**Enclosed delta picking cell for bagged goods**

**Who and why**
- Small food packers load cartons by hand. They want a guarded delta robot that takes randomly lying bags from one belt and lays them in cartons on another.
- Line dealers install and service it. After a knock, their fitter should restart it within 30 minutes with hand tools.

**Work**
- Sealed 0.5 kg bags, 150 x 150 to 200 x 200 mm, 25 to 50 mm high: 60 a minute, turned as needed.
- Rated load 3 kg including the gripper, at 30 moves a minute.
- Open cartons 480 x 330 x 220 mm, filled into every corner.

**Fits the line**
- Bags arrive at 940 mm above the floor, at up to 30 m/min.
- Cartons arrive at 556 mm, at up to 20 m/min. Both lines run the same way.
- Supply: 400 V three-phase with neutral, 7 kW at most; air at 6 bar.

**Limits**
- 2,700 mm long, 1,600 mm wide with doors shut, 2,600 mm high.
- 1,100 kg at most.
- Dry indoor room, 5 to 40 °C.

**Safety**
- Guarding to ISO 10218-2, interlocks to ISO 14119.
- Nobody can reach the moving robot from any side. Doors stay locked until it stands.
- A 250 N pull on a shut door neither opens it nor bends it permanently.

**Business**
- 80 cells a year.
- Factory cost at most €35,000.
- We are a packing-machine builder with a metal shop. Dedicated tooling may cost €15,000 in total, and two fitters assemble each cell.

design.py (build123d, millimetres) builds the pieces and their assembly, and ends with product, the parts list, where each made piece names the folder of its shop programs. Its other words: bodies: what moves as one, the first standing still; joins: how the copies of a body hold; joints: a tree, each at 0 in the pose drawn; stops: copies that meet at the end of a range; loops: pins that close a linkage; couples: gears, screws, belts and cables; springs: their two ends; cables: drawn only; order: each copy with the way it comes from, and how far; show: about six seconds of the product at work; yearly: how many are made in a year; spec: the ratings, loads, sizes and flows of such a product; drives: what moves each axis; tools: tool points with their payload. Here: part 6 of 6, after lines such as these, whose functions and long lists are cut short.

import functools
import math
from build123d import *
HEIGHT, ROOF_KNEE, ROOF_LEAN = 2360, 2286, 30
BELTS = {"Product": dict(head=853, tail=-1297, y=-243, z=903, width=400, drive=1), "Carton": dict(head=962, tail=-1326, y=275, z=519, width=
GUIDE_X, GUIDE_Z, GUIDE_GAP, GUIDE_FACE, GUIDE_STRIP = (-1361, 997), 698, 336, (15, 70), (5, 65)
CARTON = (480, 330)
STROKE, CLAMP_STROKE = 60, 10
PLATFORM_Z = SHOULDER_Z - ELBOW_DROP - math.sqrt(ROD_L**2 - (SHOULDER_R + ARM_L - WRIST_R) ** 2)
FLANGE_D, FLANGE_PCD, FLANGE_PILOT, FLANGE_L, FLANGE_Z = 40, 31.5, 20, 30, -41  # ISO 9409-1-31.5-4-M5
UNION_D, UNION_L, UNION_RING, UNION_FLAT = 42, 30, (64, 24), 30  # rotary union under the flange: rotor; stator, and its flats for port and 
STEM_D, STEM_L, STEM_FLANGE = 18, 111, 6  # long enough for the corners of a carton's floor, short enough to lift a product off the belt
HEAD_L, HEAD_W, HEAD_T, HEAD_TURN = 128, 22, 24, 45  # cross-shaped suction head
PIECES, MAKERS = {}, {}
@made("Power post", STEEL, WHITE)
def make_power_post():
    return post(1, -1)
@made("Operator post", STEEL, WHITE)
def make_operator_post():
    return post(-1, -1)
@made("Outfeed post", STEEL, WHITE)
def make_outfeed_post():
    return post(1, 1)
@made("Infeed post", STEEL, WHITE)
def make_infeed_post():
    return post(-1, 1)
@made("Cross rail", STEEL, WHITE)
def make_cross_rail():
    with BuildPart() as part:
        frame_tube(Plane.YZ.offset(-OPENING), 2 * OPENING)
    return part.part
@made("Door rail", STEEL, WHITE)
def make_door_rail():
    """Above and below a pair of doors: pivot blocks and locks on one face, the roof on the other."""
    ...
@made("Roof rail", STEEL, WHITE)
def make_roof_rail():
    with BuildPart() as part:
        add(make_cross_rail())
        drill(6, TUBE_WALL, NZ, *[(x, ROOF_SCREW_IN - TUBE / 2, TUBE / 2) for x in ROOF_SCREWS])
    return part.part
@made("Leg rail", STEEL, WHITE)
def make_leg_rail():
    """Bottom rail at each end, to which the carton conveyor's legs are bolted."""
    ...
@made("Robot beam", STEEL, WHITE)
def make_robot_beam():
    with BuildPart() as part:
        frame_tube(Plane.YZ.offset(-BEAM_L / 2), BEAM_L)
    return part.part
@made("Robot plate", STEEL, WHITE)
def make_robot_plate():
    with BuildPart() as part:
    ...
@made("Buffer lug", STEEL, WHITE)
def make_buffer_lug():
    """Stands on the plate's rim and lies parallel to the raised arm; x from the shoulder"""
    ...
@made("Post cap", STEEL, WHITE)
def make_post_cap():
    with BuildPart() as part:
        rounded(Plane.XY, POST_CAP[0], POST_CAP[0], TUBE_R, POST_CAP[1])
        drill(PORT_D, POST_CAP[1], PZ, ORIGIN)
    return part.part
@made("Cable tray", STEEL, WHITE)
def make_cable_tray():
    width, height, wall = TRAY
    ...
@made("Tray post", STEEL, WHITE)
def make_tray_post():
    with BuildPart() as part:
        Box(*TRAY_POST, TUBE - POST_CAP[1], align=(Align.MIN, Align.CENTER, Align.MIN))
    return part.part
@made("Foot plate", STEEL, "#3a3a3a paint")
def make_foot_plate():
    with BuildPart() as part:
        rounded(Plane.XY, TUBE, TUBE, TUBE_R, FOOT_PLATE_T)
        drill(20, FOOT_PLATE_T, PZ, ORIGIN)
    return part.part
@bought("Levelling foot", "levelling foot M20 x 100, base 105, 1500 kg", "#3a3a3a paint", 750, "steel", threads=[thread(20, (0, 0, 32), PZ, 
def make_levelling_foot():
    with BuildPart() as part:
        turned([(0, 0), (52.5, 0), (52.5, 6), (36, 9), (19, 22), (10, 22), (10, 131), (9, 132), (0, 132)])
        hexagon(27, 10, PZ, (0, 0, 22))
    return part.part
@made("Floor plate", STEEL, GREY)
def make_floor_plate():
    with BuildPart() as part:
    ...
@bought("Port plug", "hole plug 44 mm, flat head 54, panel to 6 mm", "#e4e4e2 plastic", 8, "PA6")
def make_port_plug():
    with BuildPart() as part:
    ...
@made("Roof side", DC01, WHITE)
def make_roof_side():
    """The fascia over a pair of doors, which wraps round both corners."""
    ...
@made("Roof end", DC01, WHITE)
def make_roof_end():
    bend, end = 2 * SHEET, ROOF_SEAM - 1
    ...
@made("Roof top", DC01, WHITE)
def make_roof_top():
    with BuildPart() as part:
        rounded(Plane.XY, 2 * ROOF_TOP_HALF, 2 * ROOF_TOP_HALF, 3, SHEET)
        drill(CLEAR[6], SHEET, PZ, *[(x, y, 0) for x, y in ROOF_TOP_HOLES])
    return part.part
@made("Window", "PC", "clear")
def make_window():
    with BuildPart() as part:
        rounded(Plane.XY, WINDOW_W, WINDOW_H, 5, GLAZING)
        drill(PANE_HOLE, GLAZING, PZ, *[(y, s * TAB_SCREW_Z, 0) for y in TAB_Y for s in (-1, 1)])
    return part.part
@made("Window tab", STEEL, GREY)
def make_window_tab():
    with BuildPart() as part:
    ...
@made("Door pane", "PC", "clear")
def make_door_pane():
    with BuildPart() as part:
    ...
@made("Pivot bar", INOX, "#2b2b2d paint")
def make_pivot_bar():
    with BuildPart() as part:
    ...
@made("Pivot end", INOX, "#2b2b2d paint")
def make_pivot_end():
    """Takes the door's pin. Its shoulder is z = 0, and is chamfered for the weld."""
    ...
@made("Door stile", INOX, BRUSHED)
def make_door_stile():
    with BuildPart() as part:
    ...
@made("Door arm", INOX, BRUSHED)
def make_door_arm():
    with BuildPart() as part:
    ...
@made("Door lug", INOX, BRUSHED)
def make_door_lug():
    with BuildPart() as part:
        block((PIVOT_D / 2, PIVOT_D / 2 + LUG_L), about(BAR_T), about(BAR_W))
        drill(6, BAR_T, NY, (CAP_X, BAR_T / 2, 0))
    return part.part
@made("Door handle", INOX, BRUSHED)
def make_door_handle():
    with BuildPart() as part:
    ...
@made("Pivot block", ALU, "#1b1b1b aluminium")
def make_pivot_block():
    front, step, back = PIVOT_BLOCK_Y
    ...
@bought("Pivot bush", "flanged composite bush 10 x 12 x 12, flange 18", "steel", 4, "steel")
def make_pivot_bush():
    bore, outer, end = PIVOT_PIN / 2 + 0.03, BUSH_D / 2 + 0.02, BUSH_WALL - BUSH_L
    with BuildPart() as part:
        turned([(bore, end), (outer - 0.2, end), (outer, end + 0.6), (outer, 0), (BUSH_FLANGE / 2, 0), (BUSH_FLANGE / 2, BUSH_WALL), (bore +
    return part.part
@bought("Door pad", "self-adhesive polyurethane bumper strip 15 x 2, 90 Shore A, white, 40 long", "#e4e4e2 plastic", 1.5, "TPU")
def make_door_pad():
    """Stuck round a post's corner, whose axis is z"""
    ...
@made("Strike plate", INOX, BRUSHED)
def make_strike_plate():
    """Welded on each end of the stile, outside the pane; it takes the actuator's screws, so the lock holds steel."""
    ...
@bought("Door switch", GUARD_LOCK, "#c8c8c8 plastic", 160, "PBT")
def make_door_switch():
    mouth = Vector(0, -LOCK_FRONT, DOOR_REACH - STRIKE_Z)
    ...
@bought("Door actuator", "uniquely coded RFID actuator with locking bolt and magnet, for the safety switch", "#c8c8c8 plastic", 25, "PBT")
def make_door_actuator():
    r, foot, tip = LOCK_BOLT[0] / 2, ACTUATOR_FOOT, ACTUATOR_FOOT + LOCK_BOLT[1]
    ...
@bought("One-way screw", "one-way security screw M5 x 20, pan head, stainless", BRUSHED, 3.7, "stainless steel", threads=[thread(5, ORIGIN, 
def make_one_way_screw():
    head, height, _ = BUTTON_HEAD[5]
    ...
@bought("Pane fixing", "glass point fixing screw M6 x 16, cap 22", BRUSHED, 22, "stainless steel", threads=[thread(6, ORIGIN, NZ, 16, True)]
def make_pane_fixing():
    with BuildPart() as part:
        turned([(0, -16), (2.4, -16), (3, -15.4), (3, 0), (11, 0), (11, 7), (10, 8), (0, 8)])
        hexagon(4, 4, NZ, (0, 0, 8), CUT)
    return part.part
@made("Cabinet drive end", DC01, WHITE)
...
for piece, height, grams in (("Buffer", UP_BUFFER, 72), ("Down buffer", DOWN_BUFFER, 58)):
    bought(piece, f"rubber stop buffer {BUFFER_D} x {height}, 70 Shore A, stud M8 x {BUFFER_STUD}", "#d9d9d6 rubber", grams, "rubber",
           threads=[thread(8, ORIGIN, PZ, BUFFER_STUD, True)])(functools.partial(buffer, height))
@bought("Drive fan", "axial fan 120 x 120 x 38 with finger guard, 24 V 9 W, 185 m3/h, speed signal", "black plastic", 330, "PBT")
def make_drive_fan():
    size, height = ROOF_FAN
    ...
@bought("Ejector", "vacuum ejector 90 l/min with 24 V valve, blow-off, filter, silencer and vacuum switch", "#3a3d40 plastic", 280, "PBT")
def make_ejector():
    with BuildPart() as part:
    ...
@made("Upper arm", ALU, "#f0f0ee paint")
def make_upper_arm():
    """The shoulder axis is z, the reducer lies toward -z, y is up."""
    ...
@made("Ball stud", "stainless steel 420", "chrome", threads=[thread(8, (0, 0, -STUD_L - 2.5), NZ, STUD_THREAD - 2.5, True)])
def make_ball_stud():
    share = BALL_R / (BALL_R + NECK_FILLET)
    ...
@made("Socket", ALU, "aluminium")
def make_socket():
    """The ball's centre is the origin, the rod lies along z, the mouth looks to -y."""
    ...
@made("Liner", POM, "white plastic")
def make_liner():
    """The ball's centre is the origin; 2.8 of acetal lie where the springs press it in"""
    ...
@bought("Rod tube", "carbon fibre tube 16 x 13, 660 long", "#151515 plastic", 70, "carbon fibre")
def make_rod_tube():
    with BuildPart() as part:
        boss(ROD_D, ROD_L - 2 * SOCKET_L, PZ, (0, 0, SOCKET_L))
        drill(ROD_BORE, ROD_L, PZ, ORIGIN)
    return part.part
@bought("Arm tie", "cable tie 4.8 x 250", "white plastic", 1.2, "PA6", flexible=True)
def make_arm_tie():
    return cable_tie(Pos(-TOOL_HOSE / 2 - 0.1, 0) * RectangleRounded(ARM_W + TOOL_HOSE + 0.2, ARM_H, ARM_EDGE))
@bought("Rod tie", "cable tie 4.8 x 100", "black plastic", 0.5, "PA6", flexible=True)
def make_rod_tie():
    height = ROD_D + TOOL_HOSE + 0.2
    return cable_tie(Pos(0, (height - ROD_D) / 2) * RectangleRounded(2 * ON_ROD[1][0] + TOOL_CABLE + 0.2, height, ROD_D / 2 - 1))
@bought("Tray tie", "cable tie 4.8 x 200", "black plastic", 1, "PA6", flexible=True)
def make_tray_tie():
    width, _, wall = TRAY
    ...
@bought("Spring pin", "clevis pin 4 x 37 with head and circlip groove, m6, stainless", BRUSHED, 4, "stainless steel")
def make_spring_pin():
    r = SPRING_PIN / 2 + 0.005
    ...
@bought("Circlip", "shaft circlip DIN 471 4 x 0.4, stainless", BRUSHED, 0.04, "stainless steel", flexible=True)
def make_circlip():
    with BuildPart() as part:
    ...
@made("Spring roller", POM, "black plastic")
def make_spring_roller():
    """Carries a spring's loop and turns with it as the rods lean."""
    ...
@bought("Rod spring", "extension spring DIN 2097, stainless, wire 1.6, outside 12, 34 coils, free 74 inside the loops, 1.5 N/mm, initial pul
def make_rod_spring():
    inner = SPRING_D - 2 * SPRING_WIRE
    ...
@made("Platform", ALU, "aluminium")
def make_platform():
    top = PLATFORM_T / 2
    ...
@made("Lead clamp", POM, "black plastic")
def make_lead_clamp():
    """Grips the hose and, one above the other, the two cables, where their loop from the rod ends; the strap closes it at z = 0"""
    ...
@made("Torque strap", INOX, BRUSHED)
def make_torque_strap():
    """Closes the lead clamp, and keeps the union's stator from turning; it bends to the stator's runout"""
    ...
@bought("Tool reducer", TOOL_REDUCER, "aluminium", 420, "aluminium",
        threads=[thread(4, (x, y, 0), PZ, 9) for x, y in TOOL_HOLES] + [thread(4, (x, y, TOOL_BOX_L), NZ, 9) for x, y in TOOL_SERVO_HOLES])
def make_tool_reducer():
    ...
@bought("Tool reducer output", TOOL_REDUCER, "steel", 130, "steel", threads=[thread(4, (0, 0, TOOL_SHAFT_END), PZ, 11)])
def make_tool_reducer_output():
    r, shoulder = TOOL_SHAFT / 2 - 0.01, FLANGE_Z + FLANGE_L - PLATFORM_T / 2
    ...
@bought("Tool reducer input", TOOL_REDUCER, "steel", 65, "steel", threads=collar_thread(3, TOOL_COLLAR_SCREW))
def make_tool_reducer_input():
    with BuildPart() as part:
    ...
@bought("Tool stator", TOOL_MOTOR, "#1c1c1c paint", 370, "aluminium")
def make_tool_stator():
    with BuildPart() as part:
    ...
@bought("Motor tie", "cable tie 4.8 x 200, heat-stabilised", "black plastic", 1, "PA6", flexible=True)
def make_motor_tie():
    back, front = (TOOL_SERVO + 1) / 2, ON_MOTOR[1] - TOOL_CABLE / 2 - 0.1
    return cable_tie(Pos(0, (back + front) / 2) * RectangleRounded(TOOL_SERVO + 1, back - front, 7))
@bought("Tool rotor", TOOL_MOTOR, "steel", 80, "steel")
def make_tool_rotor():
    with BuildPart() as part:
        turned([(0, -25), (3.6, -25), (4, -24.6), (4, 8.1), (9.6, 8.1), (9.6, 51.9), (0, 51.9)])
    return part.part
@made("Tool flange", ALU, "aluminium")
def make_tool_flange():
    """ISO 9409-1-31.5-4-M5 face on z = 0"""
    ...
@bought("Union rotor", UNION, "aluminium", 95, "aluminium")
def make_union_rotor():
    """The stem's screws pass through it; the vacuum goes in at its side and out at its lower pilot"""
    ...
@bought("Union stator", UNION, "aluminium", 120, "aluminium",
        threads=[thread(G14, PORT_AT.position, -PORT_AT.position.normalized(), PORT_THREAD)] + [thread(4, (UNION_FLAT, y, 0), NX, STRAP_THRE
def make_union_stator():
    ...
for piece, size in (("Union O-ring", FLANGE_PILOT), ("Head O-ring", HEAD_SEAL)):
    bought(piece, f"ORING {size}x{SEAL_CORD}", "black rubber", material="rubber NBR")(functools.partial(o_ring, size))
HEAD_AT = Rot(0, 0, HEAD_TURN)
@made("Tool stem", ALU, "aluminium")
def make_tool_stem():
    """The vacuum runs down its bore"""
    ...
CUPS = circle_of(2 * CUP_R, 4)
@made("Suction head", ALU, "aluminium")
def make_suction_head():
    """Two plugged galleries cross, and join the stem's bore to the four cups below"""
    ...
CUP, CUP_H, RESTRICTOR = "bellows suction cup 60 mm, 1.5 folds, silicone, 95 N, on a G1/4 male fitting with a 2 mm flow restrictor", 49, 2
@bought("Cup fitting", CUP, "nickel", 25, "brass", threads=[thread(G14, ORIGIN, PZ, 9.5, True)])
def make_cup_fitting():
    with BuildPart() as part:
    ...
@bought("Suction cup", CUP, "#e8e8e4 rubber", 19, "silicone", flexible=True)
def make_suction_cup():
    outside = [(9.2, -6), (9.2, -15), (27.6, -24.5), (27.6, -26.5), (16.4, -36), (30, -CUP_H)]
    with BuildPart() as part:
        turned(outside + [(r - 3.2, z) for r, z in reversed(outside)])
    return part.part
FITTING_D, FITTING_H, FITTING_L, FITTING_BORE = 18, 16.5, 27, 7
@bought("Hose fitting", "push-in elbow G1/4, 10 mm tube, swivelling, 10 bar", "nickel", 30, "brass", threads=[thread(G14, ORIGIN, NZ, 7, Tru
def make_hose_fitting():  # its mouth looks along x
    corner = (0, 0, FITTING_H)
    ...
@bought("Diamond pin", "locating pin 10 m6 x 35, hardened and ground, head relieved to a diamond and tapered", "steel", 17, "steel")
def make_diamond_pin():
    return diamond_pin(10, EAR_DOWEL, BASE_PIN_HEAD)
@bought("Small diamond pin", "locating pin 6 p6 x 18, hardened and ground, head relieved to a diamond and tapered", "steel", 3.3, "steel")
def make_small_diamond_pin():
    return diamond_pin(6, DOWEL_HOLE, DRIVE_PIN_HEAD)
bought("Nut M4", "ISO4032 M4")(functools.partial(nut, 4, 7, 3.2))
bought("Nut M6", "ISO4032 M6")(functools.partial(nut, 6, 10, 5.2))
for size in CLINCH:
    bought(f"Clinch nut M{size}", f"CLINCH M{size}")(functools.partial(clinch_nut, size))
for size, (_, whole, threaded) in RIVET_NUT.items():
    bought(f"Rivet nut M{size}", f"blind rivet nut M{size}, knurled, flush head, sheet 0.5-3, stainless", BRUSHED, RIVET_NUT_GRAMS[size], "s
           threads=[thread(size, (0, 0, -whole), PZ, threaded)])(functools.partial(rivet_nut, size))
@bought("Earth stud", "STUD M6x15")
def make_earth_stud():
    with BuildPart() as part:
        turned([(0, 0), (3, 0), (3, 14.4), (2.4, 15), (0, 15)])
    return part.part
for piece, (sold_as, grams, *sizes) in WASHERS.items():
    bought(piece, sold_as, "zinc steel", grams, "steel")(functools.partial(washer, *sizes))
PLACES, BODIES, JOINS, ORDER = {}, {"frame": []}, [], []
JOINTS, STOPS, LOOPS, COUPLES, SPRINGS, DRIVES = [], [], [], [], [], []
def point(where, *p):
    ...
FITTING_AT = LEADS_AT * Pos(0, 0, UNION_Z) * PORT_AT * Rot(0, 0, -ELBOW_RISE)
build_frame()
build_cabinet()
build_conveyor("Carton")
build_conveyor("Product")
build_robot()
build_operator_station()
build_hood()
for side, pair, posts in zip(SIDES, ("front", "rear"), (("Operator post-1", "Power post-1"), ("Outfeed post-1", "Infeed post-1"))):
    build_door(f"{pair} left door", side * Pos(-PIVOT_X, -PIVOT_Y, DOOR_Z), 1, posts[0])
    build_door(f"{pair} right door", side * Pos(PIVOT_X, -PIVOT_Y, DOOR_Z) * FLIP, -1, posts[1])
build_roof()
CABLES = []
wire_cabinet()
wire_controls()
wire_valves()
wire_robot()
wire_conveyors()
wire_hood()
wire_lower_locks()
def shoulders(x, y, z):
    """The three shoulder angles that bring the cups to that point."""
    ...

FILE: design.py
CUP_Z = PLATFORM_Z + FLANGE_Z - UNION_L - STEM_L - HEAD_T - CUP_H
PICK_Y, PLACE_Y = BELTS["Product"]["y"], BELTS["Carton"]["y"]
FAR_WALL, WALL_GAP = PLACE_Y + GUIDE_GAP / 2, 68  # from the tool's axis, which leaves the cups 6 from two walls of the carton
FAR_CORNER, NEAR_CORNER = (CARTON[0] / 2 - WALL_GAP, FAR_WALL - WALL_GAP), (WALL_GAP - CARTON[0] / 2, FAR_WALL - CARTON[1] + WALL_GAP)
CLAMPED = GUIDE_GAP - CARTON[1] + 1  # the bar's way to the carton
PICK_Z, OVER_Z, PLUNGE_Z = 980, 1025, (800, 700, 650, 600)  # the cups on a bag 40 high, above it, and on the way down into the carton


def pick(x, twist):
    return [((x - 50, PICK_Y, OVER_Z), twist, 0.5), ((x, PICK_Y, PICK_Z), twist, 0.3), ((x + 50, PICK_Y, OVER_Z), twist, 0.3)]


def lay(corner, twist):
    """Straight down beside the carton's walls, and up again."""
    heights = (OVER_Z, *PLUNGE_Z, *PLUNGE_Z[-2::-1], OVER_Z)
    return [((*corner, OVER_Z), twist, 0.6)] + [((*corner, b), twist, abs(b - a) / 1000) for a, b in zip(heights, heights[1:])]


CYCLE = [((0, 0, OVER_Z + 30), 0, 0.3), *pick(-150, 0), *lay(FAR_CORNER, 90), *pick(150, -90), *lay(NEAR_CORNER, 0), ((0, 0, CUP_Z), 0, 0.6)]
SHOW, clock = [], 0
for k, (target, twist, seconds) in enumerate(CYCLE):
    clock, last = clock + seconds, k == len(CYCLE) - 1
    SHOW.append({"move": {**shoulders(*target), "tool": twist, "product motor": round(240 * clock), "carton motor": 300 + 300 * last,
                          "carton stop": STROKE * (k < len(CYCLE) - 2), "carton clamp": CLAMPED * (0 < k < len(CYCLE) - 2)}, "seconds": seconds, "steady": seconds < 0.3})

def copies(piece):
    shape = MAKERS[piece]()
    return [where * shape for where in PLACES[piece]]


if __name__ == "__main__":
    assembly = Compound(children=[
        *copies("Power post"),  # Power post
        *copies("Operator post"),  # Operator post
        *copies("Outfeed post"),  # Outfeed post
        *copies("Infeed post"),  # Infeed post
        *copies("Cross rail"),  # Cross rail
        *copies("Door rail"),  # Door rail
        *copies("Roof rail"),  # Roof rail
        *copies("Leg rail"),  # Leg rail
        *copies("Robot beam"),  # Robot beam
        *copies("Robot plate"),  # Robot plate
        *copies("Buffer lug"),  # Buffer lug
        *copies("Post cap"),  # Post cap
        *copies("Cable tray"),  # Cable tray
        *copies("Tray post"),  # Tray post
        *copies("Foot plate"),  # Foot plate
        *copies("Levelling foot"),  # Levelling foot
        *copies("Floor plate"),  # Floor plate
        *copies("Port plug"),  # Port plug
        *copies("Roof side"),  # Roof side
        *copies("Roof end"),  # Roof end
        *copies("Roof top"),  # Roof top
        *copies("Window"),  # Window
        *copies("Window tab"),  # Window tab
        *copies("Door pane"),  # Door pane
        *copies("Pivot bar"),  # Pivot bar
        *copies("Pivot end"),  # Pivot end
        *copies("Door stile"),  # Door stile
        *copies("Door arm"),  # Door arm
        *copies("Door lug"),  # Door lug
        *copies("Door handle"),  # Door handle
        *copies("Pivot block"),  # Pivot block
        *copies("Pivot bush"),  # Pivot bush
        *copies("Door pad"),  # Door pad
        *copies("Strike plate"),  # Strike plate
        *copies("Door switch"),  # Door switch
        *copies("Door actuator"),  # Door actuator
        *copies("One-way screw"),  # One-way screw
        *copies("Pane fixing"),  # Pane fixing
        *copies("Cabinet drive end"),  # Cabinet drive end
        *copies("Cabinet hood end"),  # Cabinet hood end
        *copies("Cabinet back"),  # Cabinet back
        *copies("Cabinet lid"),  # Cabinet lid
        *copies("Cabinet sill"),  # Cabinet sill
        *copies("Cabinet header"),  # Cabinet header
        *copies("Cabinet front"),  # Cabinet front
        *copies("Front stiffener"),  # Front stiffener
        *copies("Front gasket"),  # Front gasket
        *copies("Gland plate"),  # Gland plate
        *copies("Dark gland plate"),  # Dark gland plate
        *copies("Backplate"),  # Backplate
        *copies("Standoff"),  # Standoff
        *copies("DIN rail"),  # DIN rail
        *copies("Wiring duct"),  # Wiring duct
        *copies("Shoulder drive"),  # Shoulder drive
        *copies("Tool drive"),  # Tool drive
        *copies("Conveyor drive"),  # Conveyor drive
        *copies("Mains filter"),  # Mains filter
        *copies("Valve island"),  # Valve island
        *copies("Dump valve"),  # Dump valve
        *copies("Robot controller"),  # Robot controller
        *copies("Vision computer"),  # Vision computer
        *copies("Terminal row"),  # Terminal row
        *copies("Main breaker"),  # Main breaker
        *copies("Drive breaker"),  # Drive breaker
        *copies("Branch breaker"),  # Branch breaker
        *copies("Contactor"),  # Contactor
        *copies("Safety relay"),  # Safety relay
        *copies("Power supply"),  # Power supply
        *copies("PLC"),  # PLC
        *copies("Network switch"),  # Network switch
        *copies("Filter fan"),  # Filter fan
        *copies("Exhaust filter"),  # Exhaust filter
        *copies("Service port"),  # Service port
        *copies("Post grommet"),  # Post grommet
        *copies("Cap grommet"),  # Cap grommet
        *copies("Plate grommet"),  # Plate grommet
        *copies("Base grommet"),  # Base grommet
        *copies("Hood grommet"),  # Hood grommet
        *copies("Duct grommet"),  # Duct grommet
        *copies("Box grommet"),  # Box grommet
        *copies("Mains gland"),  # Mains gland
        *copies("Gland nut"),  # Gland nut
        *copies("Cable gland"),  # Cable gland
        *copies("Cable gland nut"),  # Cable gland nut
        *copies("Earth lug"),  # Earth lug
        *copies("Isolator plate"),  # Isolator plate
        *copies("Isolator handle"),  # Isolator handle
        *copies("Isolator body"),  # Isolator body
        *copies("Air unit"),  # Air unit
        *copies("Regulator knob"),  # Regulator knob
        *copies("Small knob"),  # Small knob
        *copies("Air bowl"),  # Air bowl
        *copies("Air gauge"),  # Air gauge
        *copies("Air inlet"),  # Air inlet
        *copies("Air outlet"),  # Air outlet
        *copies("Operator box"),  # Operator box
        *copies("Operator box back"),  # Operator box back
        *copies("Box clamp plate"),  # Box clamp plate
        *copies("Touch panel"),  # Touch panel
        *copies("Touch glass"),  # Touch glass
        *copies("Reset button"),  # Reset button
        *copies("Start button"),  # Start button
        *copies("Pause button"),  # Pause button
        *copies("Emergency stop"),  # Emergency stop
        *copies("Selector"),  # Selector
        *copies("Key switch"),  # Key switch
        *copies("Contact block"),  # Contact block
        *copies("Shelf"),  # Shelf
        *copies("Shelf gusset"),  # Shelf gusset
        *copies("Hood front"),  # Hood front
        *copies("Hood back"),  # Hood back
        *copies("Hood hatch"),  # Hood hatch
        *copies("Hood end"),  # Hood end
        *copies("Hood top"),  # Hood top
        *copies("Hood angle"),  # Hood angle
        *copies("Camera mast"),  # Camera mast
        *copies("Camera"),  # Camera
        *copies("Bar light"),  # Bar light
        *copies("Beacon"),  # Beacon
        *copies("Product rail"),  # Product rail
        *copies("Carton rail"),  # Carton rail
        *copies("Product bed"),  # Product bed
        *copies("Carton bed"),  # Carton bed
        *copies("Product roller"),  # Product roller
        *copies("Carton roller"),  # Carton roller
        *copies("Product axle"),  # Product axle
        *copies("Carton axle"),  # Carton axle
        *copies("Product leg"),  # Product leg
        *copies("Perforated leg"),  # Perforated leg
        *copies("Carton leg"),  # Carton leg
        *copies("Leg shim"),  # Leg shim
        *copies("Product belt"),  # Product belt
        *copies("Carton belt"),  # Carton belt
        *copies("Leg tie"),  # Leg tie
        *copies("Tie stub"),  # Tie stub
        *copies("Rail post"),  # Rail post
        *copies("Head block"),  # Head block
        *copies("Drive block"),  # Drive block
        *copies("Tail block"),  # Tail block
        *copies("Journal"),  # Journal
        *copies("Drive journal"),  # Drive journal
        *copies("Key"),  # Key
        *copies("Bearing inner ring"),  # Bearing inner ring
        *copies("Bearing outer ring"),  # Bearing outer ring
        *copies("Motor plate"),  # Motor plate
        *copies("Drive guard"),  # Drive guard
        *copies("Product gearhead"),  # Product gearhead
        *copies("Product motor"),  # Product motor
        *copies("Product motor shaft"),  # Product motor shaft
        *copies("Carton gearhead"),  # Carton gearhead
        *copies("Carton motor"),  # Carton motor
        *copies("Carton motor shaft"),  # Carton motor shaft
        *copies("Pulley"),  # Pulley
        *copies("Timing belt"),  # Timing belt
        *copies("Belt encoder"),  # Belt encoder
        *copies("Encoder wheel"),  # Encoder wheel
        *copies("Encoder link"),  # Encoder link
        *copies("Guide strip"),  # Guide strip
        *copies("Station strip"),  # Station strip
        *copies("Guide face"),  # Guide face
        *copies("Station face"),  # Station face
        *copies("Outfeed face"),  # Outfeed face
        *copies("Guide rod"),  # Guide rod
        *copies("Guide pin"),  # Guide pin
        *copies("Long guide pin"),  # Long guide pin
        *copies("Rod holder"),  # Rod holder
        *copies("Cross clamp"),  # Cross clamp
        *copies("Rail knob"),  # Rail knob
        *copies("Knob saddle"),  # Knob saddle
        *copies("Sensor tab"),  # Sensor tab
        *copies("Cylinder body"),  # Cylinder body
        *copies("Cylinder rod"),  # Cylinder rod
        *copies("Clamp cylinder body"),  # Clamp cylinder body
        *copies("Clamp cylinder rod"),  # Clamp cylinder rod
        *copies("Clamp bar"),  # Clamp bar
        *copies("Carton pad"),  # Carton pad
        *copies("Photocell"),  # Photocell
        *copies("Photocell nut"),  # Photocell nut
        *copies("Robot base"),  # Robot base
        *copies("Drive bracket"),  # Drive bracket
        *copies("Stop bar"),  # Stop bar
        *copies("Reducer housing"),  # Reducer housing
        *copies("Reducer output"),  # Reducer output
        *copies("Reducer input"),  # Reducer input
        *copies("Servo stator"),  # Servo stator
        *copies("Servo rotor"),  # Servo rotor
        *copies("Servo brake"),  # Servo brake
        *copies("Servo encoder"),  # Servo encoder
        *copies("Drive cover"),  # Drive cover
        *copies("Centre cover"),  # Centre cover
        *copies("Lead insert"),  # Lead insert
        *copies("Brake board"),  # Brake board
        *copies("Release button"),  # Release button
        *copies("Release nut"),  # Release nut
        *copies("Buffer"),  # Buffer
        *copies("Down buffer"),  # Down buffer
        *copies("Drive fan"),  # Drive fan
        *copies("Ejector"),  # Ejector
        *copies("Upper arm"),  # Upper arm
        *copies("Ball stud"),  # Ball stud
        *copies("Socket"),  # Socket
        *copies("Liner"),  # Liner
        *copies("Rod tube"),  # Rod tube
        *copies("Arm tie"),  # Arm tie
        *copies("Rod tie"),  # Rod tie
        *copies("Tray tie"),  # Tray tie
        *copies("Spring pin"),  # Spring pin
        *copies("Circlip"),  # Circlip
        *copies("Spring roller"),  # Spring roller
        *copies("Rod spring"),  # Rod spring
        *copies("Platform"),  # Platform
        *copies("Lead clamp"),  # Lead clamp
        *copies("Torque strap"),  # Torque strap
        *copies("Tool reducer"),  # Tool reducer
        *copies("Tool reducer output"),  # Tool reducer output
        *copies("Tool reducer input"),  # Tool reducer input
        *copies("Tool stator"),  # Tool stator
        *copies("Motor tie"),  # Motor tie
        *copies("Tool rotor"),  # Tool rotor
        *copies("Tool flange"),  # Tool flange
        *copies("Union rotor"),  # Union rotor
        *copies("Union stator"),  # Union stator
        *copies("Union O-ring"),  # Union O-ring
        *copies("Head O-ring"),  # Head O-ring
        *copies("Tool stem"),  # Tool stem
        *copies("Suction head"),  # Suction head
        *copies("Cup fitting"),  # Cup fitting
        *copies("Suction cup"),  # Suction cup
        *copies("Hose fitting"),  # Hose fitting
        *copies("Diamond pin"),  # Diamond pin
        *copies("Small diamond pin"),  # Small diamond pin
        *copies("Nut M4"),  # Nut M4
        *copies("Nut M6"),  # Nut M6
        *copies("Clinch nut M4"),  # Clinch nut M4
        *copies("Clinch nut M5"),  # Clinch nut M5
        *copies("Clinch nut M6"),  # Clinch nut M6
        *copies("Rivet nut M5"),  # Rivet nut M5
        *copies("Rivet nut M6"),  # Rivet nut M6
        *copies("Earth stud"),  # Earth stud
        *copies("Large washer M4"),  # Large washer M4
        *copies("Shaft washer"),  # Shaft washer
        *copies("Washer M8"),  # Washer M8
        *copies("Thrust washer"),  # Thrust washer
        *copies("Shim washer"),  # Shim washer
        *copies("Spacer"),  # Spacer
        *copies("Large washer M5"),  # Large washer M5
        *copies("Large washer M6"),  # Large washer M6
        *copies("Thick washer M6"),  # Thick washer M6
        *copies("Front spacer"),  # Front spacer
        *copies("Toothed washer M6"),  # Toothed washer M6
        *copies("Button screw M5x14"),  # Button screw M5x14
        *copies("Cap screw M5x8"),  # Cap screw M5x8
        *copies("Cap screw M6x8"),  # Cap screw M6x8
        *copies("Button screw M5x8"),  # Button screw M5x8
        *copies("Button screw M6x12"),  # Button screw M6x12
        *copies("Button screw M4x8"),  # Button screw M4x8
        *copies("Button screw M4x16"),  # Button screw M4x16
        *copies("Button screw M6x16"),  # Button screw M6x16
        *copies("Cap screw M6x40"),  # Cap screw M6x40
        *copies("Cap screw M8x20"),  # Cap screw M8x20
        *copies("Hex bolt M8x20"),  # Hex bolt M8x20
        *copies("Set screw M5x10"),  # Set screw M5x10
        *copies("Button screw M6x25"),  # Button screw M6x25
        *copies("Cap screw M5x35"),  # Cap screw M5x35
        *copies("Set screw M6x12"),  # Set screw M6x12
        *copies("Set screw M6x10"),  # Set screw M6x10
        *copies("Tapping screw 4.2x16"),  # Tapping screw 4.2x16
        *copies("Button screw M5x12"),  # Button screw M5x12
        *copies("Button screw M6x20"),  # Button screw M6x20
        *copies("Cap screw M6x16"),  # Cap screw M6x16
        *copies("Dowel 5x10"),  # Dowel 5x10
        *copies("Dowel 10x35"),  # Dowel 10x35
        *copies("Tapping screw 2.9x9.5"),  # Tapping screw 2.9x9.5
        *copies("Tapping screw 4.2x25"),  # Tapping screw 4.2x25
        *copies("Dowel 6x16"),  # Dowel 6x16
        *copies("Cap screw M5x25"),  # Cap screw M5x25
        *copies("Cap screw M6x20"),  # Cap screw M6x20
        *copies("Cap screw M4x14"),  # Cap screw M4x14
        *copies("Cap screw M8x80"),  # Cap screw M8x80
        *copies("Cap screw M6x25"),  # Cap screw M6x25
        *copies("Cap screw M8x30"),  # Cap screw M8x30
        *copies("Cap screw M16x70"),  # Cap screw M16x70
        *copies("Button screw M4x12"),  # Button screw M4x12
        *copies("Cap screw M4x45"),  # Cap screw M4x45
        *copies("Cap screw M5x14"),  # Cap screw M5x14
        *copies("Cap screw M4x25"),  # Cap screw M4x25
        *copies("Cap screw M4x12"),  # Cap screw M4x12
        *copies("Cap screw M3x10"),  # Cap screw M3x10
        *copies("Button screw M4x10"),  # Button screw M4x10
        *copies("Dowel 5x14"),  # Dowel 5x14
        *copies("Cap screw M4x30"),  # Cap screw M4x30
        *copies("Cap screw M5x45"),  # Cap screw M5x45
        *copies("Set screw M10x8"),  # Set screw M10x8
        *copies("Cap screw M5x12"),  # Cap screw M5x12
        *copies("Cap screw M3x30"),  # Cap screw M3x30
        *copies("Cap screw M5x10"),  # Cap screw M5x10
        *copies("Button screw M6x45"),  # Button screw M6x45
        *copies("Dowel 8x60"),  # Dowel 8x60
        *copies("Cap screw M6x55"),  # Cap screw M6x55
    ])

product = {
    "name": "Enclosed delta picking cell",
    "yearly": 80,
    # Output: 60 bags of 0.5 kg a minute, on a blended cycloidal path to the corners of a carton's floor, ask 52 N m rms, 102 N m peak and 710 degrees a second
    # of a shoulder and 46 N of the cups' 380 N. The full 3 kg, gripper included, runs at 30 a minute, where the cups hold five times the load.
    # A rod takes 260 N at most in work, and 730 N when the brakes close at speed on the full load; its sockets hold 980 N at the edge of the reach, without friction.
    # Reach: 980 mm across at the product belt, between the mid rails, for products up to 60 high; and the whole floor of a carton 480 x 330 x 220 at the stop,
    # down to 15 above it. The controller keeps the cups inside that room and under z 1,080; a shoulder's range is its own,
    # and one arm driven alone to its end would bring the linkage against the product conveyor, a rail, a pane or another arm
    # The conveyors' openings at both ends still stand open: before release the cell must get guards of its own there, worked out from reach and stopping time.
    # Screws and studs on the robot and the conveyors' drives are set in medium threadlocker; those on plastics have a nylon patch instead and are tightened by hand.
    "pieces": PIECES,
    "bodies": BODIES,
    "joins": JOINS,
    "joints": JOINTS,
    "stops": STOPS,
    "loops": LOOPS,
    "couples": COUPLES,
    "springs": SPRINGS,
    "drives": DRIVES,
    "tools": [{"on": "Suction head-1", "at": [0, 0, CUP_Z], "payload_kg": 3}],
    # Supply rails
    #   400 V 3-phase, N and PE, 7 kW: 5 x 2.5 mm2 cable, fused at 20 A on site, gland, isolator 32 A, terminal row, breaker C16, filter, two contactors in series.
    #   PE: from the terminal row to a stud each on the frame, the cabinet's shell and its front; to the backplate by the rail; to the motors in their cables.
    #   230 V drives, behind the contactors: one shoulder drive on each phase, each behind a C10 breaker; the tool drive on L1 and both conveyor drives on L2, behind a C6 each.
    #     Each servo drive brakes into its own built-in, monitored resistor; their fault contacts lie in series on a safety relay input, and drop the contactors.
    #   24 V 20 A: rail supply on L3 behind a C6 breaker ahead of the contactors, to four 4 A fuses in the second terminal row.
    #     Load 10.8 A: vision 3.3, controller 1.3, brakes 1.3, guard locks 2.0, fans 0.6, the rest 2.3.
    # Loads, their drivers and cables
    #   Shoulder motors 1 to 3, 5.8 A, 16 A peak: shoulder drives, 7.6 A, 23 A peak; orange cable 4 x 1 + 2 x 0.5, up the power post, tied in its tray, through the base into each drive cover.
    #   Shoulder brakes, 0.42 A each: the drive's brake output, by the pair in the motor cable. The release button feeds all three through the diodes of the brake board; blue 2 x 0.5.
    #   Shoulder encoders: the drive's encoder input; grey 3 x 2 x 0.25, up the operator post, apart from the power cables.
    #   Tool motor, 1.3 A, 4.7 A peak, and its encoder: tool drive, 1.6 A, 5.8 A peak; two high-flex cables, 4 x 0.5 and 3 x 2 x 0.14, tied along arm 3 and its rod, clamped under the platform.
    #   Conveyor motors with their Hall sensors, 1.2 A: conveyor drives, 1.5 A, 5 A peak; grey hybrid cable. Belt encoders: the controller's two counter inputs; grey 4 x 2 x 0.14.
    #   Emergency stop, two channels: safety relay; grey 4 x 0.5. The drives brake, then it cuts their STO chain, drops both contactors and vents the dump valve, and the spring brakes close.
    #   Eight guard locks, two a leaf, on three cables joined in series, two channels and the unlock line: safety relay; grey 8 x 0.25. They are locked without power.
    #     The pause button asks for entry: the relay stops the cell as above, and unlocks one second after the brakes have closed. Nothing starts until all report shut and locked.
    #     With the supply off or tripped, a triangular key through the pane releases each lock from outside, and opens both its channels.
    #   Selector, key and push buttons, vacuum switch: PLC inputs. Ejector valves, carton valves, beacon: PLC outputs, 0.5 A; grey control cables.
    #   Camera (PoE) and two bar lights: vision computer; one Ethernet cable and two leads to the hood. Touch panel: 24 V row and network switch.
    #   Filter fan and drive fan: 24 V row; blue 2 x 0.5 and 3 x 0.5, with the drive fan's speed signal on a PLC input. Drives and controller: EtherCAT in a chain.
    #   Air, 6 bar, lubricator left dry, all outside the cabinet: air unit with its lockable slide valve, dump valve, valve island; 8 mm hose to the ejector; 4 mm at 1.5 bar to both ends of each cylinder.
    #   Vacuum: 10 mm hose, 7.5 inside, to the rotary union, and down the stem to the suction head. With the cups' restrictors the switch reads -0.16 bar with no bag, -0.54 with one cup open and -0.6 or more with a bag held; it is set to -0.4.
    "cables": CABLES,
    "order": ORDER,
    "show": SHOW,
    "spec": {"size": [None, None, HEIGHT], "grams": 1000000, "volts": 400, "watts": 7000,
             "flows": [{"of": "air", "bar": 0.6, "in": point(HEAD_AT, x, y, CUP_Z + CUP_H - 3), "out": point(FITTING_AT, FITTING_L - 3, 0, FITTING_H), "bore": 1.8} for x, y in CUPS]},
}
